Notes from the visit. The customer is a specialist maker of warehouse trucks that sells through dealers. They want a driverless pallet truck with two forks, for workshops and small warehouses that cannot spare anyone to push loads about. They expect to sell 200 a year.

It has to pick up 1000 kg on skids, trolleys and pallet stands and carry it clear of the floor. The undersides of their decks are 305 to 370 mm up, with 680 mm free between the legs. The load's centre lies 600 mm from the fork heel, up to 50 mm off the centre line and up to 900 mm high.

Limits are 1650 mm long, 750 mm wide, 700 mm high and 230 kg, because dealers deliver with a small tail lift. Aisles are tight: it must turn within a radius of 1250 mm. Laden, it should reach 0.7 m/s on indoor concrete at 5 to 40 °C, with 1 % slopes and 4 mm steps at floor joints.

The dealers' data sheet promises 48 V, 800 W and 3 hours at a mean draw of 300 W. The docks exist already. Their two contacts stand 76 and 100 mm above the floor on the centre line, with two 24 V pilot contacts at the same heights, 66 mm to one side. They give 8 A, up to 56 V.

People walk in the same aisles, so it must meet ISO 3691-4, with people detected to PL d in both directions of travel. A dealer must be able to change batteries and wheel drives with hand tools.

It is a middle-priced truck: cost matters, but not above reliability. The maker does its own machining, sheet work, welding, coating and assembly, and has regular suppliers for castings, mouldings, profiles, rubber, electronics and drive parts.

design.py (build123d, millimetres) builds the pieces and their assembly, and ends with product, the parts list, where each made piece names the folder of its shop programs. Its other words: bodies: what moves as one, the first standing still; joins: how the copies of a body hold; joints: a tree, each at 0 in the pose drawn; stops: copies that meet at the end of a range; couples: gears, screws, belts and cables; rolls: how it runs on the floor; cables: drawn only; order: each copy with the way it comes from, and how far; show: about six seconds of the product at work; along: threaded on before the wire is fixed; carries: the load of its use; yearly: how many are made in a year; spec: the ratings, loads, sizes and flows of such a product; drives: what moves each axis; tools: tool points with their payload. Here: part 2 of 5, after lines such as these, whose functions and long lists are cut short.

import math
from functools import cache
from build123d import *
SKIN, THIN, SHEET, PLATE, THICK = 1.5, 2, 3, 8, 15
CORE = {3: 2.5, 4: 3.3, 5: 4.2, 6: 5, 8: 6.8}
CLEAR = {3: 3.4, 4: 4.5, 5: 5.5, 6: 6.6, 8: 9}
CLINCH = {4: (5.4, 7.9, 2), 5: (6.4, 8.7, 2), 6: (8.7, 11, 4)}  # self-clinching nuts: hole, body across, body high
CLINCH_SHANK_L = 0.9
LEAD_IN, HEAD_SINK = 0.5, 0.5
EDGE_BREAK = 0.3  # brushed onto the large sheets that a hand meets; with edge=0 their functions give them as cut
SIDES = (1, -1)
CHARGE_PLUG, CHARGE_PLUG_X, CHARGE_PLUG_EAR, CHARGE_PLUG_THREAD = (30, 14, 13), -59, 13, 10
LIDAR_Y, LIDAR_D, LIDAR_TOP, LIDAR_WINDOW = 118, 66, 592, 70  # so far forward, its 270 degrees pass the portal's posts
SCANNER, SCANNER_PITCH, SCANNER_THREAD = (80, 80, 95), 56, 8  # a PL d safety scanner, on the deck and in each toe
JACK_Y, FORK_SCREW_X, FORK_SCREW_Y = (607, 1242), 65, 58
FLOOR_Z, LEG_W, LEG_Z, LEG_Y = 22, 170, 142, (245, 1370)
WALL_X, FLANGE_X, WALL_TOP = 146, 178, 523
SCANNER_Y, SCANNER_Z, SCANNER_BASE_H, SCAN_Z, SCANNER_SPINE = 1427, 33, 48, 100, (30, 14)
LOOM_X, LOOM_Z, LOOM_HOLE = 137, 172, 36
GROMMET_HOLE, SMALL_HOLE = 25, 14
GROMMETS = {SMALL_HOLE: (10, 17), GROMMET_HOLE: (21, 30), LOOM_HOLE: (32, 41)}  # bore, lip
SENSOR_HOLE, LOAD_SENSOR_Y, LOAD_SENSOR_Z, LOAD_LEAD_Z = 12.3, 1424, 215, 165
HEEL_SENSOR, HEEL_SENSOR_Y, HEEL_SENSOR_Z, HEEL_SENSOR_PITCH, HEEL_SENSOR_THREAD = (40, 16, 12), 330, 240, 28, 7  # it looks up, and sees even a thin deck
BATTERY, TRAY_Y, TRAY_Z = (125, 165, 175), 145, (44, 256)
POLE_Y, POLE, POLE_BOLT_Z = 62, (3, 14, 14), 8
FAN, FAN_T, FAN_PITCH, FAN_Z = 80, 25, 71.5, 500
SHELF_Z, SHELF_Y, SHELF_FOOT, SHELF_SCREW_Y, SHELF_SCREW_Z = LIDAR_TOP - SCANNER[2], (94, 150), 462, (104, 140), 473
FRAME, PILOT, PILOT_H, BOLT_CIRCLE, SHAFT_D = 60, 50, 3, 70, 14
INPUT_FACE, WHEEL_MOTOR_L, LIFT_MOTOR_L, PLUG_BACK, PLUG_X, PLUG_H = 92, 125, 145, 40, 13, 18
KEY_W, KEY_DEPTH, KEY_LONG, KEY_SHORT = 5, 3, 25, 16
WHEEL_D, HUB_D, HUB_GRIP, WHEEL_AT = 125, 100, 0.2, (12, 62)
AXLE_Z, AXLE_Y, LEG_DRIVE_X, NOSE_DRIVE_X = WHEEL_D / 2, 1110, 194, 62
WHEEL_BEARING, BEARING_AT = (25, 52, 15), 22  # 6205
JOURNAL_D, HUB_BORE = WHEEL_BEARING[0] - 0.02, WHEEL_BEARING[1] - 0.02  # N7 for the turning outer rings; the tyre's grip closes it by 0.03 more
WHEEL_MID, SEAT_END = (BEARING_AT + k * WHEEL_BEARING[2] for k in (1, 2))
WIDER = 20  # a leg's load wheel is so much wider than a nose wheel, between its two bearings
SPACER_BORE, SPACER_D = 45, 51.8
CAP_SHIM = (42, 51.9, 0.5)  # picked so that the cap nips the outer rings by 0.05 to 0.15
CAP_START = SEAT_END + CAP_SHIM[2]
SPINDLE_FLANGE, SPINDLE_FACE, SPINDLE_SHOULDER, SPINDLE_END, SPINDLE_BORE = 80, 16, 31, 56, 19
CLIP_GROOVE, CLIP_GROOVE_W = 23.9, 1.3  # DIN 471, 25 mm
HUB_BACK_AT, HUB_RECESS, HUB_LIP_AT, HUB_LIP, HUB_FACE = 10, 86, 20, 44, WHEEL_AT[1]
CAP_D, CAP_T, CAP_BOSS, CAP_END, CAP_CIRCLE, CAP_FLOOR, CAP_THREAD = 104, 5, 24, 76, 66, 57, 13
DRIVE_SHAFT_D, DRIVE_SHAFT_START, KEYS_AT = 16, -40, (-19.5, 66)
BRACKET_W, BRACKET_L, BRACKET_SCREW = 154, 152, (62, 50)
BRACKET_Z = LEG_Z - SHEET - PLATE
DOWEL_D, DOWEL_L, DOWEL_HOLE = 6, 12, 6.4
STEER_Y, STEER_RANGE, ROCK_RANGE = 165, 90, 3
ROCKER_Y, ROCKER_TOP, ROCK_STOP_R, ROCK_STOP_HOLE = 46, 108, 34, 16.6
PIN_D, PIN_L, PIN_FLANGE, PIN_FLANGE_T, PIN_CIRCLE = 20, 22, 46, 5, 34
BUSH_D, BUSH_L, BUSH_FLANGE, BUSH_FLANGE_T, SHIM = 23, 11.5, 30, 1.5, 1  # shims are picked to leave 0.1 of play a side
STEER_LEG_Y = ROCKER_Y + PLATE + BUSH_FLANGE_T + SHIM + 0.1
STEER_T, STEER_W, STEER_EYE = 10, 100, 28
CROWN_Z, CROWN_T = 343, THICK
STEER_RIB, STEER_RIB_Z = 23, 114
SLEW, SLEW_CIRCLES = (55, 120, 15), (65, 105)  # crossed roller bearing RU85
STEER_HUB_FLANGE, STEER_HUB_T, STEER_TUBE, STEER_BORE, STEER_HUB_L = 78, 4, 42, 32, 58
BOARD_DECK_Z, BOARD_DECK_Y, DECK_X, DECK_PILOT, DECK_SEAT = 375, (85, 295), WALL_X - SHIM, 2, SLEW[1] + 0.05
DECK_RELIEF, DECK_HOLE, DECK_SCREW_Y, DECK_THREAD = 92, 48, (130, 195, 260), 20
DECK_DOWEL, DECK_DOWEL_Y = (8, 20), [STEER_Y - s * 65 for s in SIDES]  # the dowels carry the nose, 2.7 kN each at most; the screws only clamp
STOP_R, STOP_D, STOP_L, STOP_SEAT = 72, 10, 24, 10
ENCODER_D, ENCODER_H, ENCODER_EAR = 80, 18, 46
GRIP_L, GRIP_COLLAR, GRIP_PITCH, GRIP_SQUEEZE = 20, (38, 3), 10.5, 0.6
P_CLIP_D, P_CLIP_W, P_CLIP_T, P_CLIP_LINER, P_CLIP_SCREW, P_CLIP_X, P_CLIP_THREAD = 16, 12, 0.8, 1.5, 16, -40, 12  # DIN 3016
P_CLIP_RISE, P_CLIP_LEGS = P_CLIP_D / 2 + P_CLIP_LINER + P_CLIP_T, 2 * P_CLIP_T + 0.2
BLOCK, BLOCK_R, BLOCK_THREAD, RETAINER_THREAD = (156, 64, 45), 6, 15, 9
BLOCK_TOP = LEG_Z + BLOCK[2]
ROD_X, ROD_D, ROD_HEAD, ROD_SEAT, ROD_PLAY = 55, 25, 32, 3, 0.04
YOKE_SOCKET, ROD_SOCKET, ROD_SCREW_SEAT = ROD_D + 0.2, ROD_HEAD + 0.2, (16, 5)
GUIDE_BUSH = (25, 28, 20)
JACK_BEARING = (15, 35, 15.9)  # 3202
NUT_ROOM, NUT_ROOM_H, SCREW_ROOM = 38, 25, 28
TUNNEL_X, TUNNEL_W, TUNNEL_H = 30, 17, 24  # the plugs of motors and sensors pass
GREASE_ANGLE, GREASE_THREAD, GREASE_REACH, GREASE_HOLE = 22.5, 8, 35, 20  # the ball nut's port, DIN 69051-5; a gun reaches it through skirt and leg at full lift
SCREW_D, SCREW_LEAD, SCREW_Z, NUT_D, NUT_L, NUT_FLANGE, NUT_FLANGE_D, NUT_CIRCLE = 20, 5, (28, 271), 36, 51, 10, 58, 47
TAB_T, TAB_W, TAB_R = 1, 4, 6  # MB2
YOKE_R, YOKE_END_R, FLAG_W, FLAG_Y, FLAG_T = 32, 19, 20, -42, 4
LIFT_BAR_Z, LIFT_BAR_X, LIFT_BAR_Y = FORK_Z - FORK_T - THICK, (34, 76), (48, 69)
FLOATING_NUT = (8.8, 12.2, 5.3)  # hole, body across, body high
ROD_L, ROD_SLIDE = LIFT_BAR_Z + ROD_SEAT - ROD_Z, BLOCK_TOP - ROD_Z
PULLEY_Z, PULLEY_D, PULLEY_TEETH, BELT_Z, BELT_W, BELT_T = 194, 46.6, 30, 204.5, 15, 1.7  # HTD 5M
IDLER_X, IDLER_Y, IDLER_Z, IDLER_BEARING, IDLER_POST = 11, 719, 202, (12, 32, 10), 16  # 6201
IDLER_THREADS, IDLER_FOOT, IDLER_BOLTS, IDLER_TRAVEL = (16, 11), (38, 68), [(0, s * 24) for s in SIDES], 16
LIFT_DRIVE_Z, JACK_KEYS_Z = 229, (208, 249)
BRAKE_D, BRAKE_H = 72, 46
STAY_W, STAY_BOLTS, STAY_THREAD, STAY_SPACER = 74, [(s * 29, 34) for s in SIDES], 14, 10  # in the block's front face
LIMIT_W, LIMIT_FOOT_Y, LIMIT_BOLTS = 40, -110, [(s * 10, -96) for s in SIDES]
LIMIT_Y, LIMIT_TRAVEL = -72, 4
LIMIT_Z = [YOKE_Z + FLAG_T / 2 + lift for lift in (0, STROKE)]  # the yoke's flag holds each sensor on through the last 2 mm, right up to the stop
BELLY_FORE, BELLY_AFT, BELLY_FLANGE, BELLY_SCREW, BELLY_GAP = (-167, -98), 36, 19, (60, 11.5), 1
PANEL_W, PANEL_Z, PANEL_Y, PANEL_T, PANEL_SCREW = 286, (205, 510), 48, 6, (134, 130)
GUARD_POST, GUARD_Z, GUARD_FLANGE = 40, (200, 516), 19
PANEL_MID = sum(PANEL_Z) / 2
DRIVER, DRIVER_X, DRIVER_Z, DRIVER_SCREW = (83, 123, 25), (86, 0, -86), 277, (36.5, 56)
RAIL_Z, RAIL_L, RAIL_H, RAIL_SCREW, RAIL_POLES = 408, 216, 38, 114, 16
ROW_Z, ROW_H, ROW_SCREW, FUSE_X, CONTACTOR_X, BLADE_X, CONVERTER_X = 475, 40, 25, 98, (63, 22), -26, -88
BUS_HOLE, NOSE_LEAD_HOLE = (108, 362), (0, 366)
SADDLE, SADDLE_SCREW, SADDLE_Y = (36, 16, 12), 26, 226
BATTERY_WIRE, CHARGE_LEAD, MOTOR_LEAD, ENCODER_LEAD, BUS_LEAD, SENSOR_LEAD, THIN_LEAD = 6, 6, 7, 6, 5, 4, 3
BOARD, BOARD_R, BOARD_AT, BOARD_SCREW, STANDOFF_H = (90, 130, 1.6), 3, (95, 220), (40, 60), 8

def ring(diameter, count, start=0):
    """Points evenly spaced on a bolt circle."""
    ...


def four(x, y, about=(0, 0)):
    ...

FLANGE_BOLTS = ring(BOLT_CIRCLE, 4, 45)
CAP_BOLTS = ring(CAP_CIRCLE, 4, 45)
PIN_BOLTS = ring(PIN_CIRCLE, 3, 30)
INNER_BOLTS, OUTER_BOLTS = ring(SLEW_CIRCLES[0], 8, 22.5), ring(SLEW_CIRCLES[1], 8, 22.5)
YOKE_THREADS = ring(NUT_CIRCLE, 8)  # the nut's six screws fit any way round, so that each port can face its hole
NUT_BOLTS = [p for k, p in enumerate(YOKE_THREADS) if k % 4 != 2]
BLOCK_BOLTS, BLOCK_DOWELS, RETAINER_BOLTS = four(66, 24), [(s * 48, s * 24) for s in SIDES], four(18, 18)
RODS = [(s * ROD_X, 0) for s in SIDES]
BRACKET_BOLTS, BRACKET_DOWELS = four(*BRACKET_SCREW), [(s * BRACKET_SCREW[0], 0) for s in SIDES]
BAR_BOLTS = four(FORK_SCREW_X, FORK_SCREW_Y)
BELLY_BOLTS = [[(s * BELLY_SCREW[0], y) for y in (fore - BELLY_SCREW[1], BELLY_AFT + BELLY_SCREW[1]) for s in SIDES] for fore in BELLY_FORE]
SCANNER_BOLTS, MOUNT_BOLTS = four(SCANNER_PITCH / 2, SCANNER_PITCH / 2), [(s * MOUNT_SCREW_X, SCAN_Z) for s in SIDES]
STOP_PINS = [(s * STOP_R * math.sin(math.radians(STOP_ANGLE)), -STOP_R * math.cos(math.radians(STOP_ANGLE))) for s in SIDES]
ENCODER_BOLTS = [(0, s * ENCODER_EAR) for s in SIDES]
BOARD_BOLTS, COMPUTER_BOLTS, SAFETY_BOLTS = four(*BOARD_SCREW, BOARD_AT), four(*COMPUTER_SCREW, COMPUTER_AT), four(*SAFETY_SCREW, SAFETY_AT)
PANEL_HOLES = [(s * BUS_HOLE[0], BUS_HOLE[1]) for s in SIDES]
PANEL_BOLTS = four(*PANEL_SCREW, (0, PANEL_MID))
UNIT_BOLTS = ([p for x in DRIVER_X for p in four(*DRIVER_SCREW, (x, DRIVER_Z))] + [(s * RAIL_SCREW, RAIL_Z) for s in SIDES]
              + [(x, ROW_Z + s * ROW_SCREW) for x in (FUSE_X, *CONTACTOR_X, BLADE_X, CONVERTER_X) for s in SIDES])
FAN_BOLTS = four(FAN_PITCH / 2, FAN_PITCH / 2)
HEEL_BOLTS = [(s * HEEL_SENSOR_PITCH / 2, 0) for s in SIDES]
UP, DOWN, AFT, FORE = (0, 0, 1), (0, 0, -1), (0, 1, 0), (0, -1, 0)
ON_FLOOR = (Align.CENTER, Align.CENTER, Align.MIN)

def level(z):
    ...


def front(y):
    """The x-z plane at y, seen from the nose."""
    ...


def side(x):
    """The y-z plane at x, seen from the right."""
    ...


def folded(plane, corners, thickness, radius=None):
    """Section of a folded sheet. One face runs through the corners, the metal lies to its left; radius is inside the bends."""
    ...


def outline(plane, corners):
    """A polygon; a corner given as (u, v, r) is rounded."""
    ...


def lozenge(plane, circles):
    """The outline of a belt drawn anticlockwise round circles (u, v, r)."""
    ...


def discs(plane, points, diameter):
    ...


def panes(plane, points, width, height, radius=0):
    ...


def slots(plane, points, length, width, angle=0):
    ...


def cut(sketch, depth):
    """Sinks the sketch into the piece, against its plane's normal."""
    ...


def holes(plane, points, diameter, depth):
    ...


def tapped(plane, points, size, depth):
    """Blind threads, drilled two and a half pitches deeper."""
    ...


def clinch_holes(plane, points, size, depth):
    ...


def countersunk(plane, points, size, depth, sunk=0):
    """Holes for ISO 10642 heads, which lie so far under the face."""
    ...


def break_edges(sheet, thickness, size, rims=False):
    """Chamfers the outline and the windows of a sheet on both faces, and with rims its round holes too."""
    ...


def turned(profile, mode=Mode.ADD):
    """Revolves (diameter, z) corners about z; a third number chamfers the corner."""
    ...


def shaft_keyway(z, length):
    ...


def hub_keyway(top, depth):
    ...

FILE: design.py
def make_lidar_shelf():
    """Narrow at its ends, so that the screws of board and computer can be reached."""
    with BuildPart() as shelf:
        section = [(WALL_X, SHELF_FOOT), (WALL_X, SHELF_Z), (-WALL_X, SHELF_Z), (-WALL_X, SHELF_FOOT)]
        extrude(folded(front(SHELF_Y[0]), section, SHEET), amount=SHELF_Y[1] - SHELF_Y[0], dir=AFT)
        extrude(panes(level(SHELF_Z), [(0, LIDAR_Y)], *SCANNER[:2], 6), amount=-SHEET)
        holes(level(SHELF_Z), [(x, LIDAR_Y + y) for x, y in SCANNER_BOLTS], CLEAR[4], SHEET)
        clinch_holes(side(WALL_X), [(y, SHELF_SCREW_Z) for y in SHELF_SCREW_Y], 4, 2 * WALL_X)
    return shelf.part


def make_electronics_plate():
    with BuildPart() as plate:
        extrude(panes(front(0), [(0, PANEL_MID)], PANEL_W, PANEL_Z[1] - PANEL_Z[0], 5), amount=-PANEL_T)
        holes(front(0), PANEL_BOLTS, 6, PANEL_T)
        holes(front(0), UNIT_BOLTS, 4, PANEL_T)
        holes(front(0), PANEL_HOLES, GROMMET_HOLE, PANEL_T)
        holes(front(0), [NOSE_LEAD_HOLE], LOOM_HOLE, PANEL_T)
    return plate.part


def make_nose_guard():
    """Keeps a dented skin off the 48 V gear."""
    face = PANEL_Y - GUARD_POST - SHEET
    with BuildPart() as guard:
        section = [(face + GUARD_FLANGE, GUARD_Z[1]), (face, GUARD_Z[1]), (face, GUARD_Z[0]), (face + GUARD_FLANGE, GUARD_Z[0])]
        extrude(folded(side(0), section, SHEET), amount=PANEL_W / 2, both=True)
        holes(front(face), PANEL_BOLTS, CLEAR[5], SHEET)
    return guard.part


def make_control_board():
    with BuildPart() as board:
        extrude(panes(level(0), [(0, 0)], *BOARD[:2], BOARD_R), amount=BOARD[2])
        holes(level(BOARD[2]), four(*BOARD_SCREW), 3.2, BOARD[2])
    return board.part


# ---------------------------------------------------------------- Wheels: z along the axle from the reducer's face
SPINDLE_OUTSIDE = [(PILOT - 0.02, PLATE - 4, LEAD_IN), (PILOT - 0.02, PLATE), (SPINDLE_FLANGE, PLATE, LEAD_IN), (SPINDLE_FLANGE, SPINDLE_FACE, LEAD_IN),
                   (SPINDLE_SHOULDER, SPINDLE_FACE, 1.5), (SPINDLE_SHOULDER, BEARING_AT), (JOURNAL_D, BEARING_AT), (JOURNAL_D, SPINDLE_END, LEAD_IN)]


def widened(profile, more):
    """A nose wheel's profile, drawn out between its two bearings."""
    return [(d, z + more * (z > WHEEL_MID), *rest) for d, z, *rest in profile]


def make_spindle(more=0):
    groove = [(CLIP_GROOVE, SEAT_END), (SPINDLE_SHOULDER, SEAT_END), (SPINDLE_SHOULDER, SEAT_END + CLIP_GROOVE_W), (CLIP_GROOVE, SEAT_END + CLIP_GROOVE_W)]
    with BuildPart() as spindle:
        turned(widened([(SPINDLE_BORE, PLATE - 4), *SPINDLE_OUTSIDE, (SPINDLE_BORE, SPINDLE_END)], more))
        turned(widened(groove, more), Mode.SUBTRACT)
        holes(level(SPINDLE_FACE), FLANGE_BOLTS, CLEAR[5], SPINDLE_FACE - PLATE)
    return spindle.part


def make_load_spindle():
    return make_spindle(WIDER)


HUB_OUTSIDE = [(CAP_D, HUB_BACK_AT, LEAD_IN), (CAP_D, WHEEL_AT[0]), (HUB_D + HUB_GRIP, WHEEL_AT[0]), (HUB_D + HUB_GRIP, HUB_FACE, 1)]
HUB_SEAT = [(HUB_BORE, HUB_FACE, LEAD_IN), (HUB_BORE, BEARING_AT), (HUB_LIP, BEARING_AT)]
HUB_BACK = [(HUB_LIP, HUB_LIP_AT), (HUB_RECESS, HUB_LIP_AT), (HUB_RECESS, HUB_BACK_AT, LEAD_IN)]


def make_wheel_hub(more=0):
    with BuildPart() as hub:
        turned(widened(HUB_OUTSIDE + HUB_SEAT + HUB_BACK, more))
        tapped(level(HUB_FACE + more), CAP_BOLTS, 5, CAP_THREAD)
    return hub.part


def make_load_hub():
    return make_wheel_hub(WIDER)


def make_bearing_spacer():
    """Spreads a load wheel's outer rings against side forces."""
    with BuildPart() as spacer:
        turned([(SPACER_BORE, 0), (SPACER_D, 0), (SPACER_D, WIDER, 0.3), (SPACER_BORE, WIDER, 0.3)])
    return spacer.part


DRIVE_SHAFT = [(SHAFT_D - 0.02, DRIVE_SHAFT_START, LEAD_IN), (SHAFT_D - 0.02, PILOT_H + 0.2), (DRIVE_SHAFT_D, PILOT_H + 0.2),
               (DRIVE_SHAFT_D, CAP_FLOOR - 0.2), (SHAFT_D - 0.02, CAP_FLOOR - 0.2), (SHAFT_D - 0.02, CAP_END, LEAD_IN)]


def make_drive_shaft(more=0):
    """Floats between the reducer and the cap, and carries torque only."""
    with BuildPart() as shaft:
        turned(widened([(0, DRIVE_SHAFT_START), *DRIVE_SHAFT, (0, CAP_END)], more))
        shaft_keyway(KEYS_AT[0], KEY_LONG)
        shaft_keyway(KEYS_AT[1] + more, KEY_SHORT)
    return shaft.part


def make_load_shaft():
    return make_drive_shaft(WIDER)


CAP_OUTSIDE = [(CAP_SHIM[1], CAP_START, LEAD_IN), (CAP_SHIM[1], HUB_FACE), (CAP_D, HUB_FACE, LEAD_IN), (CAP_D, HUB_FACE + CAP_T, LEAD_IN),
               (CAP_BOSS, HUB_FACE + CAP_T, 1), (CAP_BOSS, CAP_END, 1)]
CAP_INSIDE = [(SHAFT_D, CAP_END), (SHAFT_D, CAP_FLOOR, LEAD_IN), (HUB_LIP + 1, CAP_FLOOR), (HUB_LIP + 1, CAP_START)]


def make_drive_cap():
    """Drives the hub; its spigot clamps the bearings' outer rings through a shim, and its rim keeps the tyre on its shoulder."""
    with BuildPart() as cap:
        turned(CAP_OUTSIDE + CAP_INSIDE)
        hub_keyway(CAP_END, CAP_END - CAP_FLOOR)
        holes(level(HUB_FACE + CAP_T), CAP_BOLTS, CLEAR[5], CAP_T)
    return cap.part


def reducer_seat():
    holes(level(PLATE), [(0, 0)], PILOT, PLATE)
    holes(level(PLATE), FLANGE_BOLTS, CLEAR[5], PLATE)


def make_wheel_plate():
    half, top, bottom = BRACKET_L / 2, BRACKET_Z - AXLE_Z, FLOOR_Z - AXLE_Z
    with BuildPart() as plate:
        extrude(outline(level(0), [(half, top), (-half, top), (-half, -10, 10), (-42, bottom, 10), (42, bottom, 10), (half, -10, 10)]), amount=PLATE)
        reducer_seat()
    return plate.part


def make_wheel_top():
    with BuildPart() as top:
        extrude(panes(level(0), [(0, 0)], BRACKET_W, BRACKET_L, 6), amount=PLATE)
        holes(level(PLATE), BRACKET_BOLTS, 8, PLATE)
        holes(level(PLATE), BRACKET_DOWELS, DOWEL_D, PLATE)
    return top.part


def make_wheel_gusset():
    with BuildPart() as gusset:
        extrude(outline(front(0), [(8, 0), (0, -8), (0, -70), (8, -70), (56, -8), (56, 0)]), amount=PLATE / 2, both=True)
    return gusset.part


# ---------------------------------------------------------------- Steering
def make_rocker_side():
    with BuildPart() as plate:
        extrude(panes(level(0), [(0, (FLOOR_Z + ROCKER_TOP) / 2 - AXLE_Z)], 2 * ROCKER_Y, ROCKER_TOP - FLOOR_Z), amount=PLATE)
        reducer_seat()
    return plate.part


def make_rocker_end():
    with BuildPart() as plate:
        extrude(panes(level(0), [(0, (FLOOR_Z + 8 + ROCKER_TOP) / 2 - AXLE_Z)], 2 * (NOSE_DRIVE_X + PLATE), ROCKER_TOP - FLOOR_Z - 8), amount=PLATE)
        holes(level(PLATE), [(0, 0)], BUSH_D, PLATE)
        holes(level(PLATE), [(0, ROCK_STOP_R)], 8, PLATE)
    return plate.part


ROCKER_PIN = [(PIN_D - 0.04, -PIN_L, 1), (PIN_D - 0.04, 0), (PIN_FLANGE, 0, LEAD_IN), (PIN_FLANGE, PIN_FLANGE_T, LEAD_IN)]


def make_rocker_pin():
    with BuildPart() as pin:
        turned([(0, -PIN_L), *ROCKER_PIN, (0, PIN_FLANGE_T)])
        holes(level(PIN_FLANGE_T), PIN_BOLTS, CLEAR[5], PIN_FLANGE_T)
    return pin.part


def make_steering_leg():
    top, half = CROWN_Z - CROWN_T - AXLE_Z, STEER_W / 2
    with BuildPart() as leg:
        extrude(outline(level(0), [(half, top), (-half, top), (-STEER_EYE, -STEER_EYE, 20), (STEER_EYE, -STEER_EYE, 20)]), amount=STEER_T)
        holes(level(STEER_T), [(0, 0)], PIN_D, STEER_T)
        holes(level(STEER_T), PIN_BOLTS, 5, STEER_T)
        holes(level(STEER_T), [(0, ROCK_STOP_R)], ROCK_STOP_HOLE, STEER_T)
    return leg.part


def make_steering_rib():
    """Stiffens a steering leg against the wheels' push; drawn as it stands on the leg's inner face."""
    top, foot = CROWN_Z - CROWN_T - AXLE_Z, STEER_RIB_Z - AXLE_Z
    with BuildPart() as rib:
        corners = [(foot, 0), (top - 5, 0), (top, -5), (top, -STEER_RIB), (foot + 80, -STEER_RIB, 40), (foot, -8)]
        extrude(outline(side(0), corners), amount=STEER_T / 2, both=True)
    return rib.part


def make_crown():
    x, y = STEER_W / 2, STEER_LEG_Y + STEER_T
    with BuildPart() as crown:
        extrude(outline(level(0), [(x, y), (-x, y), (-x, -y), (-24, -y), (-10, -STOP_R - 11, 6), (10, -STOP_R - 11, 6), (24, -y), (x, -y)]), amount=-CROWN_T)
        holes(level(0), [(0, 0)], PILOT, CROWN_T)
        holes(level(0), INNER_BOLTS, CLEAR[5], CROWN_T)
        holes(level(0), [(0, -STOP_R)], STOP_D, CROWN_T)
    return crown.part


STEER_HUB = [(PILOT - 0.03, -6, LEAD_IN), (PILOT - 0.03, 0), (STEER_HUB_FLANGE, 0, LEAD_IN), (STEER_HUB_FLANGE, STEER_HUB_T, LEAD_IN), (SLEW[0] - 0.02, STEER_HUB_T),
             (SLEW[0] - 0.02, STEER_HUB_T + 10, LEAD_IN), (STEER_TUBE - 0.03, STEER_HUB_T + 10), (STEER_TUBE - 0.03, STEER_HUB_L, LEAD_IN)]
STEER_HUB_BORE = [(STEER_BORE, STEER_HUB_L, 2), (STEER_BORE, -6, 2)]


def make_steering_hub():
    """Centres the crown on the bearing, turns the encoder and leads the motor cables."""
    with BuildPart() as hub:
        turned(STEER_HUB + STEER_HUB_BORE)
        holes(level(STEER_HUB_T), INNER_BOLTS, CLEAR[5], STEER_HUB_T)
    return hub.part


def about_swivel(points):
    return [(x, y - STEER_Y) for x, y in points]


def make_steering_deck():
    """About the swivel; its underside lies on z = 0."""
    under = Plane.XY.reverse()
    with BuildPart() as deck:
        extrude(panes(level(0), about_swivel([(0, sum(BOARD_DECK_Y) / 2)]), 2 * DECK_X, BOARD_DECK_Y[1] - BOARD_DECK_Y[0], 4), amount=THICK)
        holes(under, [(0, 0)], DECK_SEAT, DECK_PILOT)
        holes(under, [(0, 0)], DECK_RELIEF, 2 * DECK_PILOT)
        holes(under, [(0, 0)], DECK_HOLE, THICK)
        holes(level(THICK), OUTER_BOLTS, 5, THICK)
        holes(level(THICK), STOP_PINS, STOP_D, THICK)
        holes(level(THICK), ENCODER_BOLTS + about_swivel(COMPUTER_BOLTS + SAFETY_BOLTS), 4, THICK)
        holes(level(THICK), about_swivel(BOARD_BOLTS), 3, THICK)
        for edge in (side(DECK_X), Plane((-DECK_X, 0, THICK), x_dir=AFT, z_dir=(-1, 0, 0))):
            tapped(edge, [(y - STEER_Y, THICK / 2) for y in DECK_SCREW_Y], 8, DECK_THREAD)
            holes(edge, [(y - STEER_Y, THICK / 2) for y in DECK_DOWEL_Y], *DECK_DOWEL)
        tapped(front(BOARD_DECK_Y[0] - STEER_Y), [(P_CLIP_X, THICK / 2)], 5, P_CLIP_THREAD)
    return deck.part


def make_deck_shim():
    """Takes up the welded chassis' width; it drops in over the deck's screws and dowels."""
    stations = sorted([*DECK_SCREW_Y, *DECK_DOWEL_Y])
    with BuildPart() as shim:
        extrude(panes(side(0), [((stations[0] + stations[-1]) / 2, 3)], stations[-1] - stations[0] + 24, THICK + 6, 2), amount=SHIM / 2, both=True)
        cut(slots(side(SHIM / 2), [(y, -THICK / 2) for y in stations], THICK + CLEAR[8], CLEAR[8], 90), SHIM)
    return shim.part


# ---------------------------------------------------------------- Jacks
def make_jack_block():
    top, under = level(BLOCK[2]), Plane.XY.reverse()
    with BuildPart() as block:
        extrude(panes(level(0), [(0, 0)], *BLOCK[:2], BLOCK_R), amount=BLOCK[2])
        holes(top, RODS, GUIDE_BUSH[1], BLOCK[2])
        holes(top, [(0, 0)], JACK_BEARING[1], JACK_BEARING[2])
        holes(top, [(0, 0)], SCREW_ROOM, BLOCK[2])
        chamfer(block.faces().sort_by(Axis.Z)[-1].inner_wires().edges(), LEAD_IN)
        holes(under, [(0, 0)], NUT_ROOM, NUT_ROOM_H)
        cut(panes(under, [(s * TUNNEL_X, 0) for s in SIDES], TUNNEL_W, 2 * BLOCK[1]), TUNNEL_H)  # cable ways
        tapped(under, BLOCK_BOLTS, 6, BLOCK_THREAD)
        extrude(discs(level(0), BLOCK_DOWELS, DOWEL_D), amount=DOWEL_L, mode=Mode.SUBTRACT)
        tapped(top, RETAINER_BOLTS, 4, RETAINER_THREAD)
        tapped(front(-BLOCK[1] / 2), STAY_BOLTS, 6, STAY_THREAD)
    return block.part


def make_bearing_cap():
    with BuildPart() as cap:
        extrude(panes(level(0), [(0, 0)], 50, 50, 7), amount=SHEET)
        holes(level(SHEET), [(0, 0)], JACK_BEARING[1] - 5, SHEET)
        holes(level(SHEET), RETAINER_BOLTS, CLEAR[4], SHEET)
    return cap.part

def make_nut_yoke():
    with BuildPart() as yoke:
        extrude(lozenge(level(0), [(ROD_X, 0, YOKE_END_R), (0, 0, YOKE_R), (-ROD_X, 0, YOKE_END_R), (0, 0, YOKE_R)]), amount=THICK)
        extrude(panes(level(0), [(0, FLAG_Y / 2)], FLAG_W, -FLAG_Y, 2), amount=THICK)  # flag for the limit sensors
        cut(panes(level(THICK), [(0, -YOKE_R - FLAG_W / 2)], 2 * FLAG_W, FLAG_W), THICK - FLAG_T)
        holes(level(THICK), [(0, 0)], NUT_D, THICK)
        holes(level(THICK), YOKE_THREADS, 6, THICK)
        holes(level(THICK), RODS, YOKE_SOCKET, ROD_SEAT)
        holes(level(THICK), RODS, CLEAR[8], THICK)
    return yoke.part


GUIDE_ROD = [(ROD_D - ROD_PLAY, 0, 1), (ROD_D - ROD_PLAY, ROD_SLIDE), (ROD_HEAD, ROD_SLIDE), (ROD_HEAD, ROD_L, LEAD_IN)]
ROD_THREAD, CENTRE_D = 18, 10


def make_guide_rod():
    """Its shoulder is the fork's lower stop."""
    with BuildPart() as rod:
        turned([(0, 0), *GUIDE_ROD, (0, ROD_L)])
        for end in (Plane.XY.reverse(), level(ROD_L)):
            tapped(end, [(0, 0)], 8, ROD_THREAD)
        Cone(CENTRE_D / 2, 0, CENTRE_D / 2 * math.sqrt(3), align=ON_FLOOR, mode=Mode.SUBTRACT)  # 60 degree centre
    return rod.part


def make_lift_bar():
    """Reaches round the jack's drive. Its two rods place and clock it; floating nuts take up the distance between the jacks."""
    (inner, outer), (base, end) = LIFT_BAR_X, LIFT_BAR_Y
    right = [(outer, end, 8), (outer, -end, 8), (2 * FORK_SCREW_X - outer, -end, 8), (inner, -20, 20), (inner, base, 8)]
    with BuildPart() as bar:
        extrude(outline(level(0), right + [(-p[0], *p[1:]) for p in right[::-1]]), amount=THICK)
        holes(Plane.XY.reverse(), RODS, ROD_SOCKET, ROD_SEAT)
        holes(level(THICK), RODS, *ROD_SCREW_SEAT)
        holes(level(THICK), RODS, CLEAR[8], THICK)
        holes(level(THICK), BAR_BOLTS, FLOATING_NUT[0], THICK)
    return bar.part


def make_motor_bracket():
    """Takes the torque of the lift reducer, or of the rear screw's brake, to the jack block; its holes leave it free to centre on the ball screw."""
    top, half, back = LIFT_DRIVE_Z - LEG_Z, STAY_W / 2, -BLOCK[1] / 2 - STAY_SPACER
    with BuildPart() as bracket:
        extrude(folded(side(0), [(back, TUNNEL_H + 2), (back, top - SHEET), (half, top - SHEET)], SHEET), amount=half, both=True)
        holes(level(top), [(0, 0)], PILOT + 0.3, SHEET)
        holes(level(top), FLANGE_BOLTS, CLEAR[5], SHEET)
        holes(front(back - SHEET), STAY_BOLTS, CLEAR[6], SHEET)
    return bracket.part


def make_limit_bracket():
    under, length = LEG_Z - SHEET, SENSOR_HOLE + LIMIT_TRAVEL
    with BuildPart() as bracket:
        extrude(folded(side(0), [(LIMIT_Y, LIMIT_Z[0] - 18), (LIMIT_Y, under), (LIMIT_FOOT_Y, under)], THIN), amount=LIMIT_W / 2, both=True)
        holes(level(under), LIMIT_BOLTS, CLEAR[6], THIN)
        cut(slots(front(LIMIT_Y - THIN), [(0, LIMIT_Z[0])], length, SENSOR_HOLE, 90), THIN)
        cut(slots(front(LIMIT_Y - 5 * THIN), [(0, LIMIT_Z[1] + length / 2)], 2 * length, SENSOR_HOLE, 90), 5 * THIN)  # runs on through the bend
    return bracket.part


def jack_cover(k):
    """Shuts screw, nut and rods off from the floor and from what the wheel throws; the leg's webs close its sides."""
    half, under, floor, fore = LEG_W / 2 - SHEET - BELLY_GAP, LEG_Z - SHEET, FLOOR_Z + SKIN, BELLY_FORE[k]
    section = [(BELLY_AFT + BELLY_FLANGE, under), (BELLY_AFT, under), (BELLY_AFT, floor), (fore, floor), (fore, under), (fore - BELLY_FLANGE, under)]
    with BuildPart() as cover:
        extrude(folded(side(0), section, SKIN), amount=half, both=True)
        cut(panes(front(section[-1][0]), [(s * half, under) for s in SIDES], 2 * SHEET, 20), section[0][0] - section[-1][0])  # clears the leg's bends
        holes(level(under), BELLY_BOLTS[k], CLEAR[4], SKIN)
    return cover.part


def make_front_jack_cover(edge=EDGE_BREAK):
    with BuildPart() as cover:
        add(jack_cover(0))
        break_edges(cover, SKIN, edge)
    return cover.part


def make_rear_jack_cover():
    return jack_cover(1)


def make_idler_foot():
    """Its slots set the belt's tension."""
    with BuildPart() as foot:
        extrude(panes(level(0), [(0, 0)], *IDLER_FOOT, 5), amount=PLATE)
        cut(slots(level(PLATE), IDLER_BOLTS, IDLER_TRAVEL + CLEAR[6], CLEAR[6]), PLATE)
        countersunk(Plane.XY.reverse(), [(0, 0)], 8, PLATE, HEAD_SINK)
    return foot.part


IDLER_BASE, IDLER_TOP = LEG_Z + PLATE, IDLER_Z + 2 * IDLER_BEARING[2]
IDLER = [(IDLER_POST, 0, LEAD_IN), (IDLER_POST, IDLER_Z - IDLER_BASE), (IDLER_BEARING[0] - 0.01, IDLER_Z - IDLER_BASE),
         (IDLER_BEARING[0] - 0.01, IDLER_TOP - IDLER_BASE - 0.2, LEAD_IN)]


def make_idler_post():
    with BuildPart() as post:
        turned([(0, 0), *IDLER, (0, IDLER[-1][1])])
        tapped(Plane.XY.reverse(), [(0, 0)], 8, IDLER_THREADS[0])
        tapped(level(IDLER[-1][1]), [(0, 0)], 5, IDLER_THREADS[1])
    return post.part


# ---------------------------------------------------------------- Bought parts
HEADS = {"ISO4762": {4: (7, 4, 3), 5: (8.5, 5, 4), 6: (10, 6, 5), 8: (13, 8, 6)},  # head across, head high, key
         "ISO7380": {3: (5.7, 1.65, 2), 4: (7.6, 2.2, 2.5), 5: (9.5, 2.75, 3), 6: (10.5, 3.3, 4), 8: (14, 4.4, 5)},
         "ISO10642": {4: (8.96, 0, 2.5), 6: (13.44, 0, 4), 8: (17.92, 0, 5)}}
SCREWS = {"Motor screw": ("ISO4762", 5, 16), "Spindle screw": ("ISO7380", 5, 25), "Cap screw": ("ISO4762", 5, 16), "Bracket screw": ("ISO4762", 8, 12),
          "Pin screw": ("ISO7380", 5, 14), "Rock stop": ("ISO4762", 8, 8), "Crown screw": ("ISO4762", 5, 30), "Swivel screw": ("ISO4762", 5, 20),
          "Deck screw": ("ISO7380", 8, 20), "Encoder screw": ("ISO7380", 4, 12), "Block screw": ("ISO4762", 6, 16), "Retainer screw": ("ISO7380", 4, 10),
          "Nut screw": ("ISO4762", 6, 20), "Yoke screw": ("ISO4762", 8, 25), "Rod screw": ("ISO7380", 8, 20), "Fork screw": ("ISO10642", 6, 25),
          "Reducer screw": ("ISO7380", 5, 12), "Limit screw": ("ISO7380", 6, 10), "Idler screw": ("ISO7380", 5, 10), "Idler bolt": ("ISO10642", 8, 20),
          "Stay screw": ("ISO4762", 6, 25), "Tension screw": ("ISO4762", 6, 20), "Brake screw": ("ISO7380", 5, 12), "Belly screw": ("ISO7380", 4, 8),
          "Scanner screw": ("ISO7380", 4, 8), "Mount screw": ("ISO7380", 4, 10), "Plug screw": ("ISO7380", 4, 10), "Controller screw": ("ISO7380", 4, 12),
          "Pad screw": ("ISO10642", 4, 10), "Strap screw": ("ISO7380", 4, 6), "Shelf screw": ("ISO7380", 4, 10), "Fan screw": ("ISO7380", 4, 30),
          "Lidar screw": ("ISO7380", 4, 10), "Plate screw": ("ISO7380", 5, 12), "Unit screw": ("ISO7380", 4, 10), "Computer screw": ("ISO7380", 4, 12),
          "Board screw": ("ISO7380", 3, 6), "Bar screw": ("ISO7380", 5, 14), "Charge screw": ("ISO7380", 4, 16), "Portal screw": ("ISO7380", 4, 6),
          "Canopy screw": ("ISO7380", 4, 8), "Saddle screw": ("ISO7380", 4, 8), "Cover screw": ("ISO7380", 5, 8), "Corner screw": ("ISO7380", 6, 12),
          "Clip screw": ("ISO7380", 5, 12), "Heel screw": ("ISO7380", 3, 8)}
CLINCH_NUTS = {"Pad nut": 4, "Saddle nut": 4, "Tray nut": 4, "Fan nut": 4, "Shelf nut": 4, "Post nut": 4, "Charge nut": 4, "Belly nut": 4, "Mount nut": 4,
               "Wall nut": 5, "Nose nut": 5, "Rail nut": 5, "Limit nut": 6, "Tension nut": 6, "Corner nut": 6}


def hexagon(plane, across):
    with BuildSketch(plane) as shape:
        RegularPolygon(across / 2, 6, major_radius=False)
    return shape.sketch


@cache
def make_screw(standard, size, length):
    across, high, key = HEADS[standard][size]
    head = {"ISO4762": [(size, 0), (across, 0), (across, high, size / 10)],
            "ISO7380": [(size, 0), (across, 0), (across, 0.2 * high), (0.85 * across, 0.6 * high), (0.55 * across, high)],
            "ISO10642": [(size, (size - across) / 2), (across, 0)]}[standard]
    with BuildPart() as screw:
        turned([(0, -length), (size, -length, size / 10), *head, (0, high)])
        cut(hexagon(level(high), key), 0.4 * size)
    return screw.part


@cache
def make_ring(bore, outside, width):
    """Washers, bushes and bearing rings."""
    with BuildPart() as part:
        turned([(bore, 0), (outside, 0), (outside, width), (bore, width)])
    return part.part


def make_guide_bush():
    return make_ring(GUIDE_BUSH[0], GUIDE_BUSH[1] + 0.05, GUIDE_BUSH[2])


def raceway(diameter, width, back):
    return [(diameter, back), (diameter, 0.35 * width), (diameter - 0.15 * width, width / 2), (diameter, 0.65 * width), (diameter, width - back)]


def make_inner_ring(bore, outside, width):
    with BuildPart() as part:
        turned([(bore, 0), *raceway(bore + 0.32 * (outside - bore), width, 0), (bore, width)])
    return part.part


def make_outer_ring(bore, outside, width):
    """With the balls and seals, which stand back from its faces."""
    race, land = bore + 0.32 * (outside - bore) + 0.1, outside - 0.26 * (outside - bore)
    with BuildPart() as part:
        turned([(land, 0.3), (land, 0), (outside, 0), (outside, width), (land, width), (land, width - 0.3), *raceway(race, width, 0.3)[::-1]])
    return part.part


@cache
def make_dowel(diameter, length):
    with BuildPart() as pin:
        turned([(0, 0), (diameter, 0, LEAD_IN), (diameter, length, LEAD_IN), (0, length)])
    return pin.part


def make_pull_dowel():
    """Its threaded end lies on z = 0."""
    diameter, length = DECK_DOWEL
    with BuildPart() as pin:
        turned([(0, -length), (diameter + 0.015, -length, 1), (diameter + 0.015, 0, LEAD_IN), (0, 0)])
        holes(level(0), [(0, 0)], CORE[5], 12)
    return pin.part


def make_spring_pin():
    with BuildPart() as pin:
        turned([(STOP_D - 4, 0), (STOP_D - 2, 0), (STOP_D, 2), (STOP_D, STOP_L - 2), (STOP_D - 2, STOP_L), (STOP_D - 4, STOP_L)])
        cut(panes(level(STOP_L), [(0, STOP_D / 2)], 1.2, STOP_D), STOP_L)
    return pin.part


@cache
def make_key(length):
    """DIN 6885 A, lying in its shaft."""
    with BuildPart() as key:
        extrude(slots(side(SHAFT_D / 2 - KEY_DEPTH), [(0, 0)], length, KEY_W + 0.02, 90), amount=KEY_W)
    return key.part


def make_circlip():
    with BuildPart() as clip:
        turned([(CLIP_GROOVE, 0), (30, 0), (30, 1.2), (CLIP_GROOVE, 1.2)])
        cut(panes(level(1.2), [(15, 0)], 10, 3), 1.2)
    return clip.part


def make_nut(bore, across, high):
    with BuildPart() as nut:
        extrude(hexagon(level(0), across), amount=high)
        holes(level(high), [(0, 0)], bore, high)
    return nut.part


@cache
def make_clinch_nut(size):
    shank, across, high = CLINCH[size]
    with BuildPart() as nut:
        turned([(size, -CLINCH_SHANK_L), (shank, -CLINCH_SHANK_L), (shank, 0), (across, 0), (across, high), (size, high)])
    return nut.part


def make_floating_nut():
    shank, across, high = FLOATING_NUT
    with BuildPart() as nut:
        turned([(7.5, -1.4), (shank, -1.4), (shank, 0), (across, 0), (across, 2.5), (9, 2.5), (9, high), (6, high), (6, 0), (7.5, 0)])
    return nut.part


def make_standoff(size, across, high, stud):
    with BuildPart() as post:
        extrude(hexagon(level(0), across), amount=high)
        extrude(discs(level(0), [(0, 0)], size), amount=-stud)
        holes(level(high), [(0, 0)], size, stud)
    return post.part


def make_grease_nipple():
    with BuildPart() as nipple:
        extrude(hexagon(level(0), 7), amount=3)
        turned([(2.5, -5.5), (6, -5.5, 0.6), (6, 3), (4.9, 4.4), (4.9, 5.8), (6.5, 6.8), (6.5, 7.9), (3.2, 10.5), (0, 10.5), (0, 0), (2.5, 0)])
    return nipple.part


def make_grease_extension():
    with BuildPart() as extension:
        add(make_standoff(6, 8, GREASE_REACH, GREASE_THREAD - 1))
        holes(level(GREASE_REACH), [(0, 0)], 2.5, GREASE_REACH + GREASE_THREAD)
    return extension.part


def make_skirt_plug():
    lip = GREASE_HOLE + 5
    with BuildPart() as plug:
        turned([(0, 1.5), (lip, 1.5, 0.8), (lip, 0), (GREASE_HOLE, 0), (GREASE_HOLE, -THIN), (lip, -THIN), (lip, -THIN - 2, 0.8), (16, -THIN - 2), (16, 0), (0, 0)])
    return plug.part


def make_hub_grip():
    """Its four holes are smaller than their leads; its collar lies on z = 0."""
    (collar, high), tight = GRIP_COLLAR, STEER_BORE + GRIP_SQUEEZE
    with BuildPart() as grip:
        turned([(0, -GRIP_L), (tight, -GRIP_L, 1.5), (tight, 0), (collar, 0), (collar, high, 0.8), (0, high)])
        for k, lead in zip(SIDES, (MOTOR_LEAD, ENCODER_LEAD)):
            holes(level(high), [(s * GRIP_PITCH / 2, k * GRIP_PITCH / 2) for s in SIDES], lead - GRIP_SQUEEZE, high + GRIP_L)
    return grip.part


def make_p_clip():
    """Its legs lie on z = 0 and reach along x to the screw; the leads run along y."""
    radius, bend, upper, end = P_CLIP_RISE - P_CLIP_T / 2, 1.5 + P_CLIP_T / 2, P_CLIP_LEGS - P_CLIP_T / 2, P_CLIP_SCREW + 6
    fall = math.degrees(math.asin((P_CLIP_RISE - upper - bend) / (radius + bend)))
    knee = (radius + bend) * math.cos(math.radians(fall))
    with BuildPart() as band:
        with BuildLine(Plane.XZ) as path:
            Line((end, P_CLIP_T / 2), (0, P_CLIP_T / 2))
            CenterArc((0, P_CLIP_RISE), radius, -90, -270 - fall)
            CenterArc((knee, upper + bend), bend, 180 - fall, 90 + fall)
            Line((knee, upper), (end, upper))
        sweep(panes(side(end), [(0, P_CLIP_T / 2)], P_CLIP_W, P_CLIP_T), path=path.line)
        holes(level(P_CLIP_LEGS), [(P_CLIP_SCREW, 0)], 5.3, P_CLIP_LEGS)
        fillet(band.edges().filter_by(Axis.Z).group_by(Axis.X)[-1], 0.4 * P_CLIP_W)
    return band.part


def make_p_clip_liner():
    with BuildPart() as liner:
        with BuildSketch(Plane.YZ) as channel:
            with Locations((0, (P_CLIP_T + P_CLIP_LINER - 0.8) / 2)):
                Rectangle(P_CLIP_W + 2.4, P_CLIP_T + P_CLIP_LINER + 0.8)
            with Locations((0, P_CLIP_T / 2)):
                Rectangle(P_CLIP_W + 0.1, P_CLIP_T + 0.1, mode=Mode.SUBTRACT)
            with Locations((0, -0.5)):
                Rectangle(P_CLIP_W - 4, 1.2, mode=Mode.SUBTRACT)
        extrude(amount=7)
        revolve(channel.sketch, axis=Axis((0, 0, P_CLIP_RISE), AFT), revolution_arc=294)
        split(bisect_by=Plane.XY)
    return liner.part


@cache
def make_grommet(hole, panel):
    bore, lip = GROMMETS[hole]
    with BuildPart() as grommet:
        turned([(bore, 2, 0.8), (lip, 2, 0.8), (lip, 0), (hole, 0), (hole, -panel), (lip, -panel), (lip, -panel - 2, 0.8), (bore, -panel - 2, 0.8)])
    return grommet.part


def make_cable_saddle():
    span, rise, width = SADDLE
    right = [(span / 2, 0), (SADDLE_SCREW + 6, 0), (SADDLE_SCREW + 6, 2), (span / 2 + 2, 2), (span / 2 + 2, rise + 2, 5)]
    with BuildPart() as saddle:
        extrude(outline(front(0), right + [(-p[0], *p[1:]) for p in right[::-1]] + [(-span / 2, rise, 3), (span / 2, rise, 3)]), amount=width / 2, both=True)
        holes(level(2), [(s * SADDLE_SCREW, 0) for s in SIDES], CLEAR[4], 2)
    return saddle.part


def make_ring_terminal():
    with BuildPart() as lug:
        extrude(lozenge(level(0), [(0, 0, 5), (0, 12, 3)]), amount=1)
        holes(level(1), [(0, 0)], 5.3, 1)
        extrude(discs(front(8), [(0, 3.5)], 7), amount=-9)
    return lug.part


def make_charge_plug():
    """Socket with its latching plug, which leaves toward -x."""
    with BuildPart() as plug:
        extrude(panes(level(0), [(0, 0)], *CHARGE_PLUG[:2], 1), amount=CHARGE_PLUG[2])
        extrude(slots(level(0), [(0, 0)], 2 * CHARGE_PLUG_EAR + 10, 10, 90), amount=2)
        holes(level(2), [(0, s * CHARGE_PLUG_EAR) for s in SIDES], CLEAR[4], 2)
    return plug.part


INPUT_AXIS = Plane((0, INPUT_FACE, -FRAME / 2), x_dir=(1, 0, 0), z_dir=AFT)


@cache
def make_reducer_case():
    """Right-angle planetary reducer: output face on z = 0, motor face toward +y."""
    with BuildPart() as case:
        extrude(panes(level(0), [(0, 0)], FRAME, FRAME, 3), amount=-FRAME)
        extrude(discs(level(0), [(0, 0)], PILOT - 0.02), amount=PILOT_H)
        extrude(discs(INPUT_AXIS, [(0, 0)], FRAME - 4), amount=FRAME / 2 - INPUT_FACE)
        extrude(panes(INPUT_AXIS, [(0, 0)], FRAME, FRAME, 3), amount=-20)
        holes(level(PILOT_H), [(0, 0)], 25.1, FRAME + PILOT_H)
        holes(level(-12), [(0, 0)], 49, 10.9)
        holes(INPUT_AXIS, [(0, 0)], PILOT, 4)
        holes(INPUT_AXIS, [(0, 0)], 26.1, 36)
        holes(INPUT_AXIS.offset(-38), [(0, 0)], 30, 4)
        holes(INPUT_AXIS, [(0, 0)], 12.1, INPUT_FACE)
        holes(INPUT_AXIS.offset(28.1 - INPUT_FACE), [(0, 0)], 25, 28)
        holes(level(0), FLANGE_BOLTS, 5, 12)
        holes(INPUT_AXIS, FLANGE_BOLTS, 5, 12)
    return case.part


@cache
def make_reducer_output():
    """Hollow shaft with the bevel wheel, whose teeth are left plain."""
    with BuildPart() as shaft:
        turned([(SHAFT_D, PILOT_H, LEAD_IN), (25, PILOT_H), (25, -12.1), (48, -12.1), (48, -17.9), (28.4, -22.8), (25, -22.8), (25, 2 - FRAME), (SHAFT_D, 2 - FRAME)])
        hub_keyway(PILOT_H, FRAME + PILOT_H)
    return shaft.part


@cache
def make_reducer_input():
    """Planetary stages and bevel pinion, about the motor's axis from the motor face."""
    with BuildPart() as shaft:
        turned([(SHAFT_D, 6), (26, 6), (26, 35.9), (12, 35.9), (12, 38.1), (29, 38.1), (29, 41.9), (12, 41.9), (12, INPUT_FACE - 28),
                (24, INPUT_FACE - 28), (24, INPUT_FACE - 24), (14, INPUT_FACE - 14), (0, INPUT_FACE - 14), (0, 31), (SHAFT_D, 31)])
        hub_keyway(31, 25)
    return shaft.part


def make_motor_case(length):
    """Servo with brake and encoder: flange on z = 0, its two plugs on the +y side."""
    with BuildPart() as case:
        extrude(panes(level(0), [(0, 0)], FRAME, FRAME, 3), amount=-length)
        cut(panes(level(-8), four(FRAME / 2, FRAME / 2), 22, 22, 5), length)
        for joint in (24, 58):  # encoder cap, brake housing
            cut(panes(level(joint - length), [(0, 0)], FRAME + 2, FRAME + 2) - panes(level(joint - length), [(0, 0)], FRAME - 2, FRAME - 2), 1)
        extrude(discs(level(0), [(0, 0)], PILOT - 0.02), amount=PILOT_H)
        extrude(panes(front(FRAME / 2), [(s * PLUG_X, PLUG_BACK - length + 12) for s in SIDES], 16, 24, 3), amount=-PLUG_H)
        holes(level(0), FLANGE_BOLTS, CLEAR[5], 8)
        holes(level(PILOT_H), [(0, 0)], SHAFT_D + 0.1, length - 10)
        holes(level(-16), [(0, 0)], 31, length - 80)
    return case.part


def make_motor_rotor(length):
    with BuildPart() as rotor:
        turned([(0, 30), (SHAFT_D, 30, LEAD_IN), (SHAFT_D, -16.1), (30, -16.1), (30, 64.1 - length), (SHAFT_D, 64.1 - length), (SHAFT_D, 14 - length), (0, 14 - length)])
        extrude(slots(side(SHAFT_D / 2 - 1), [(0, 18)], 20, KEY_W, 90), amount=3)
    return rotor.part


def make_tyre(more=0):
    with BuildPart() as tyre:
        turned(widened([(HUB_D, WHEEL_AT[0], LEAD_IN), (WHEEL_D, WHEEL_AT[0], 2.5), (WHEEL_D, WHEEL_AT[1], 2.5), (HUB_D, WHEEL_AT[1], LEAD_IN)], more))
    return tyre.part


def make_brake_case():
    """Placed as a reducer is: flange on z = 0, its socket toward +y."""
    with BuildPart() as case:
        extrude(panes(level(0), [(0, 0)], BRAKE_D, BRAKE_D, 10), amount=-12)
        extrude(discs(level(0), [(0, 0)], BRAKE_D - 1), amount=-BRAKE_H)
        extrude(discs(level(0), [(0, 0)], PILOT - 0.02), amount=PILOT_H)
        extrude(discs(front(0), [(0, -BRAKE_H / 2)], 15), amount=-BRAKE_D / 2 - 12)
        holes(level(PILOT_H), [(0, 0)], 25.1, BRAKE_H + PILOT_H - 2)
        holes(level(-14), [(0, 0)], 57, 5)
        holes(level(0), FLANGE_BOLTS, 5, 12)
    return case.part


def make_brake_hub():
    with BuildPart() as hub:
        turned([(SHAFT_D, PILOT_H, LEAD_IN), (25, PILOT_H), (25, -14.1), (56, -14.1), (56, -18.9), (25, -18.9), (25, -38), (SHAFT_D, -38)])
        hub_keyway(PILOT_H, BRAKE_H)
    return hub.part


def make_flanged_bush():
    with BuildPart() as bush:
        end, tight = BUSH_FLANGE_T - BUSH_L, BUSH_D + 0.05
        turned([(PIN_D, end), (tight, end, 0.3), (tight, 0), (BUSH_FLANGE, 0), (BUSH_FLANGE, BUSH_FLANGE_T), (PIN_D, BUSH_FLANGE_T)])
    return bush.part


def make_swivel_inner_ring():
    with BuildPart() as part:
        turned([(SLEW[0], 0), (78, 0), (78, 4), (85, 7.5), (78, 11), (78, SLEW[2]), (SLEW[0], SLEW[2])])
        holes(level(SLEW[2]), INNER_BOLTS, 5, SLEW[2])
    return part.part


def make_swivel_outer_ring():
    with BuildPart() as part:
        turned([(80, 0), (SLEW[1], 0), (SLEW[1], SLEW[2], LEAD_IN), (80, SLEW[2]), (80, 11), (78.1, 11), (85.1, 7.5), (78.1, 4), (80, 4)])
        holes(level(SLEW[2]), OUTER_BOLTS, CLEAR[5], SLEW[2])
        holes(level(5.4), OUTER_BOLTS, 9.5, 5.4)
    return part.part


def make_encoder_case():
    with BuildPart() as case:
        extrude(lozenge(level(0), [(*p, 6) for p in ENCODER_BOLTS]), amount=SHEET)
        Cylinder(ENCODER_D / 2, ENCODER_H, align=ON_FLOOR)
        holes(level(ENCODER_H), [(0, 0)], 52.1, ENCODER_H)
        holes(level(12), [(0, 0)], 60, 4)
        holes(level(SHEET), ENCODER_BOLTS, CLEAR[4], SHEET)
    return case.part


COLLAR_SCREW = Plane((0, -(STEER_TUBE - 0.05) / 2, ENCODER_H + 4), x_dir=(1, 0, 0), z_dir=FORE)


def make_encoder_ring():
    with BuildPart() as part:
        turned([(STEER_TUBE + 0.02, 1), (52, 1), (52, 8.1), (59, 8.1), (59, 11.9), (52, 11.9), (52, ENCODER_H + 7.5), (STEER_TUBE + 0.02, ENCODER_H + 7.5)])
        holes(COLLAR_SCREW.offset(6), [(0, 0)], 4, 7)
    return part.part


def make_ball_screw():
    """Rolled 20 x 5, its upper end machined to order; drawn at its height over the floor."""
    seat = BLOCK_TOP - JACK_BEARING[2]
    with BuildPart() as screw:
        turned([(0, SCREW_Z[0]), (SCREW_D, SCREW_Z[0], 1), (SCREW_D, seat), (JACK_BEARING[0], seat), (JACK_BEARING[0], PULLEY_Z),
                (SHAFT_D - 0.02, PULLEY_Z), (SHAFT_D - 0.02, SCREW_Z[1], 1), (0, SCREW_Z[1])])
        for z in JACK_KEYS_Z:
            shaft_keyway(z, KEY_LONG)
        cut(panes(level(SCREW_Z[1]), [(-TAB_R - 1, 0)], 2, TAB_W + 0.2), SCREW_Z[1] - BLOCK_TOP + 2)  # for the tab washer
    return screw.part


PORT_WAY = Vector(1, 0, 0).rotate(Axis.Z, GREASE_ANGLE)
GREASE_PORT = Plane(PORT_WAY * (NUT_FLANGE_D / 2) - (0, 0, NUT_FLANGE / 2), x_dir=PORT_WAY.cross(Vector(DOWN)), z_dir=PORT_WAY)


def make_ball_nut():
    with BuildPart() as nut:
        turned([(SCREW_D + 0.1, -NUT_FLANGE), (NUT_FLANGE_D, -NUT_FLANGE), (NUT_FLANGE_D, 0), (NUT_D - 0.02, 0), (NUT_D - 0.02, NUT_L - NUT_FLANGE, LEAD_IN),
                (SCREW_D + 0.1, NUT_L - NUT_FLANGE)])
        holes(GREASE_PORT, [(0, 0)], 6, GREASE_THREAD)
        holes(GREASE_PORT, [(0, 0)], 2.5, NUT_FLANGE_D / 2)  # on to the balls, between the wipers
        cut(panes(level(0), [(0, s * 32) for s in SIDES], 60, 20), NUT_FLANGE)
        holes(level(0), NUT_BOLTS, CLEAR[6], NUT_FLANGE)
    return nut.part


def make_lock_nut():
    with BuildPart() as nut:
        turned([(JACK_BEARING[0], 0), (21, 0), (25, 1.2), (25, 5), (JACK_BEARING[0], 5)])
        cut(panes(level(5), ring(25, 4), 4, 4), 5)
    return nut.part


def make_tab_washer():
    """One tab lies in the ball screw's slot, one is bent up into the nut."""
    bore = JACK_BEARING[0] + 0.1
    with BuildPart() as washer:
        turned([(bore, 0), (21, 0), (28, 1.6), (28, 1.6 + TAB_T), (21, TAB_T), (bore, TAB_T)])
        extrude(panes(level(0), [(-TAB_R - 1.1, 0)], 2, TAB_W), amount=TAB_T)
        extrude(panes(level(TAB_T), [(11.2, 0)], TAB_T, TAB_W - 0.2), amount=4)
    return washer.part


SET_SCREWS = [Plane((0, SHAFT_D / 2 - 0.02, 4), x_dir=(1, 0, 0), z_dir=AFT), Plane((SHAFT_D / 2 - KEY_DEPTH + KEY_W - 0.01, 0, 4), x_dir=AFT, z_dir=(1, 0, 0))]


def make_pulley():
    with BuildPart() as pulley:
        turned([(SHAFT_D, 0), (33, 0), (33, 8), (51, 8), (51, 9.5), (PULLEY_D, 9.5), (PULLEY_D, 26.5), (51, 26.5), (51, 28), (SHAFT_D, 28)])
        holes(level(26.5), ring(PULLEY_D - 1.2, PULLEY_TEETH), 3.1, 17)
        hub_keyway(28, 28)
        holes(SET_SCREWS[0].offset(12), [(0, 0)], 5, 14)
        holes(SET_SCREWS[1].offset(12), [(0, 0)], 5, 12)
    return pulley.part


def make_set_screw(size, length):
    with BuildPart() as screw:
        turned([(0, -length), (size, -length, 0.7), (size, 0), (0, 0)])
        cut(hexagon(level(0), size / 2), size / 2)
    return screw.part


def belt_face(grow):
    """The belt's run round both pulleys and behind the idler, so far outside its toothed side."""
    r, idler_r = PULLEY_D / 2 + grow, IDLER_BEARING[1] / 2 + BELT_T - grow
    pulleys, idler = [Vector(0, 0), Vector(0, JACK_Y[1] - JACK_Y[0])], Vector(IDLER_X, IDLER_Y - JACK_Y[0])
    ways = [(idler - p).normalized().rotate(Axis.Z, -s * math.degrees(math.acos((r + idler_r) / (idler - p).length))) for p, s in zip(pulleys, SIDES)]
    with BuildSketch() as face:
        with BuildLine():
            first = ThreePointArc((-r, 0), (0, -r), pulleys[0] + ways[0] * r)
            dip = ThreePointArc(idler - ways[0] * idler_r, idler - (ways[0] + ways[1]).normalized() * idler_r, idler - ways[1] * idler_r)
            second = ThreePointArc(pulleys[1] + ways[1] * r, pulleys[1] + (0, r), pulleys[1] - (r, 0))
            for a, b in ((first, dip), (dip, second), (second, first)):
                Line(a @ 1, b @ 0)
        make_face()
    return face.sketch


def make_belt():
    with BuildPart() as belt:
        extrude(belt_face(BELT_T), amount=BELT_W, dir=UP)
        extrude(belt_face(0), amount=BELT_W, dir=UP, mode=Mode.SUBTRACT)
    return belt.part


SENSOR_NOSE, SENSOR_TAIL = 28, 28


@cache
def make_sensor():
    """M12 x 1 barrel with its plug; it looks along z, through a sheet whose face lies on z = 0."""
    with BuildPart() as sensor:
        turned([(0, -SENSOR_TAIL), (7, -SENSOR_TAIL), (10, 8 - SENSOR_TAIL), (12, 8 - SENSOR_TAIL), (12, SENSOR_NOSE, LEAD_IN), (0, SENSOR_NOSE)])
    return sensor.part


def make_heel_sensor():
    """Its face lies on z = 0, and it looks along z."""
    with BuildPart() as sensor:
        extrude(panes(level(0), [(0, 0)], *HEEL_SENSOR[:2], 2), amount=-HEEL_SENSOR[2])
        extrude(discs(level(0), [(0, 0)], SENSOR_HOLE - 1), amount=SHEET - 1)  # lens
        holes(level(0), HEEL_BOLTS, 3, HEEL_SENSOR_THREAD)
    return sensor.part


def scanner_base(height):
    with BuildPart() as base:
        extrude(panes(level(0), [(0, 0)], *SCANNER[:2], 5), amount=height)
        holes(level(SCANNER_THREAD), SCANNER_BOLTS, 4, SCANNER_THREAD)
    return base.part


def make_toe_scanner():
    """Its lead comes down into the spine, in its blind sector."""
    with BuildPart() as scanner:
        add(scanner_base(SCANNER_BASE_H))
        turned([(0, SCANNER_BASE_H), (SCANNER[0] - 6, SCANNER_BASE_H), (SCANNER[0] - 14, SCANNER[2], 2), (0, SCANNER[2])])
        extrude(panes(level(SCANNER_BASE_H), [(0, (SCANNER_SPINE[1] - SCANNER[1]) / 2)], *SCANNER_SPINE, 2), amount=SCANNER[2] - SCANNER_BASE_H)
    return scanner.part


def make_battery():
    """Its flag poles take their bolts from the side."""
    with BuildPart() as battery:
        extrude(panes(level(0), [(0, 0)], *BATTERY[:2], 5), amount=BATTERY[2])
        chamfer(battery.edges().group_by(Axis.Z)[-1], 2)
        extrude(panes(level(BATTERY[2]), [(0, s * POLE_Y) for s in SIDES], *POLE[:2]), amount=POLE[2])
        holes(side(POLE[0] / 2), [(s * POLE_Y, BATTERY[2] + POLE_BOLT_Z) for s in SIDES], CLEAR[5], POLE[0])
    return battery.part


def make_fan():
    with BuildPart() as fan:
        extrude(panes(level(0), [(0, 0)], FAN, FAN, 4), amount=FAN_T)
        holes(level(FAN_T), [(0, 0)], FAN - 3.6, FAN_T)
        holes(level(FAN_T), FAN_BOLTS, 4.3, FAN_T)
        Cylinder(17.5, FAN_T - 2, align=ON_FLOOR)
        for turn in (0, 90):
            extrude(slots(level(0), [(0, 0)], FAN - 1, 3, turn), amount=3)
        with PolarLocations(26, 7), Locations(Location((0, 0, 13), (40, 0, 0))):
            Box(20, 18, 1)
    return fan.part


def make_driver():
    with BuildPart() as driver:
        extrude(panes(level(0), [(0, 0)], *DRIVER[:2], 3), amount=SHEET)
        extrude(panes(level(0), [(0, 0)], DRIVER[0], DRIVER[1] - 24, 3), amount=DRIVER[2])
        extrude(panes(level(0), [(0, 0)], 62, DRIVER[1]), amount=DRIVER[2] - 2)  # plugs
        cut(panes(level(DRIVER[2]), [(x, 0) for x in range(-30, 31, 10)], 5, 80), 2)
        holes(level(SHEET), four(*DRIVER_SCREW), CLEAR[4], SHEET)
    return driver.part

def make_terminal_rail():
    with BuildPart() as rail:
        extrude(panes(level(0), [(0, 0)], 2 * RAIL_SCREW + 12, RAIL_H), amount=SHEET)
        extrude(panes(level(SHEET), [(0, 0)], RAIL_L, RAIL_H), amount=21)
        cut(panes(level(24), [((k / RAIL_POLES - 0.5) * RAIL_L, 0) for k in range(1, RAIL_POLES)], 1, RAIL_H), 2)
        holes(level(SHEET), [(s * RAIL_SCREW, 0) for s in SIDES], CLEAR[4], SHEET)
    return rail.part


def flanged_unit(width, depth, radius):
    with BuildPart() as unit:
        extrude(panes(level(0), [(0, 0)], width, 2 * ROW_SCREW + 10, 3), amount=SHEET)
        extrude(panes(level(SHEET), [(0, 0)], width, ROW_H, radius), amount=depth - SHEET)
        holes(level(SHEET), [(0, s * ROW_SCREW) for s in SIDES], CLEAR[4], SHEET)
    return unit.part


def make_fuse_holder():
    return flanged_unit(26, 24, 3)
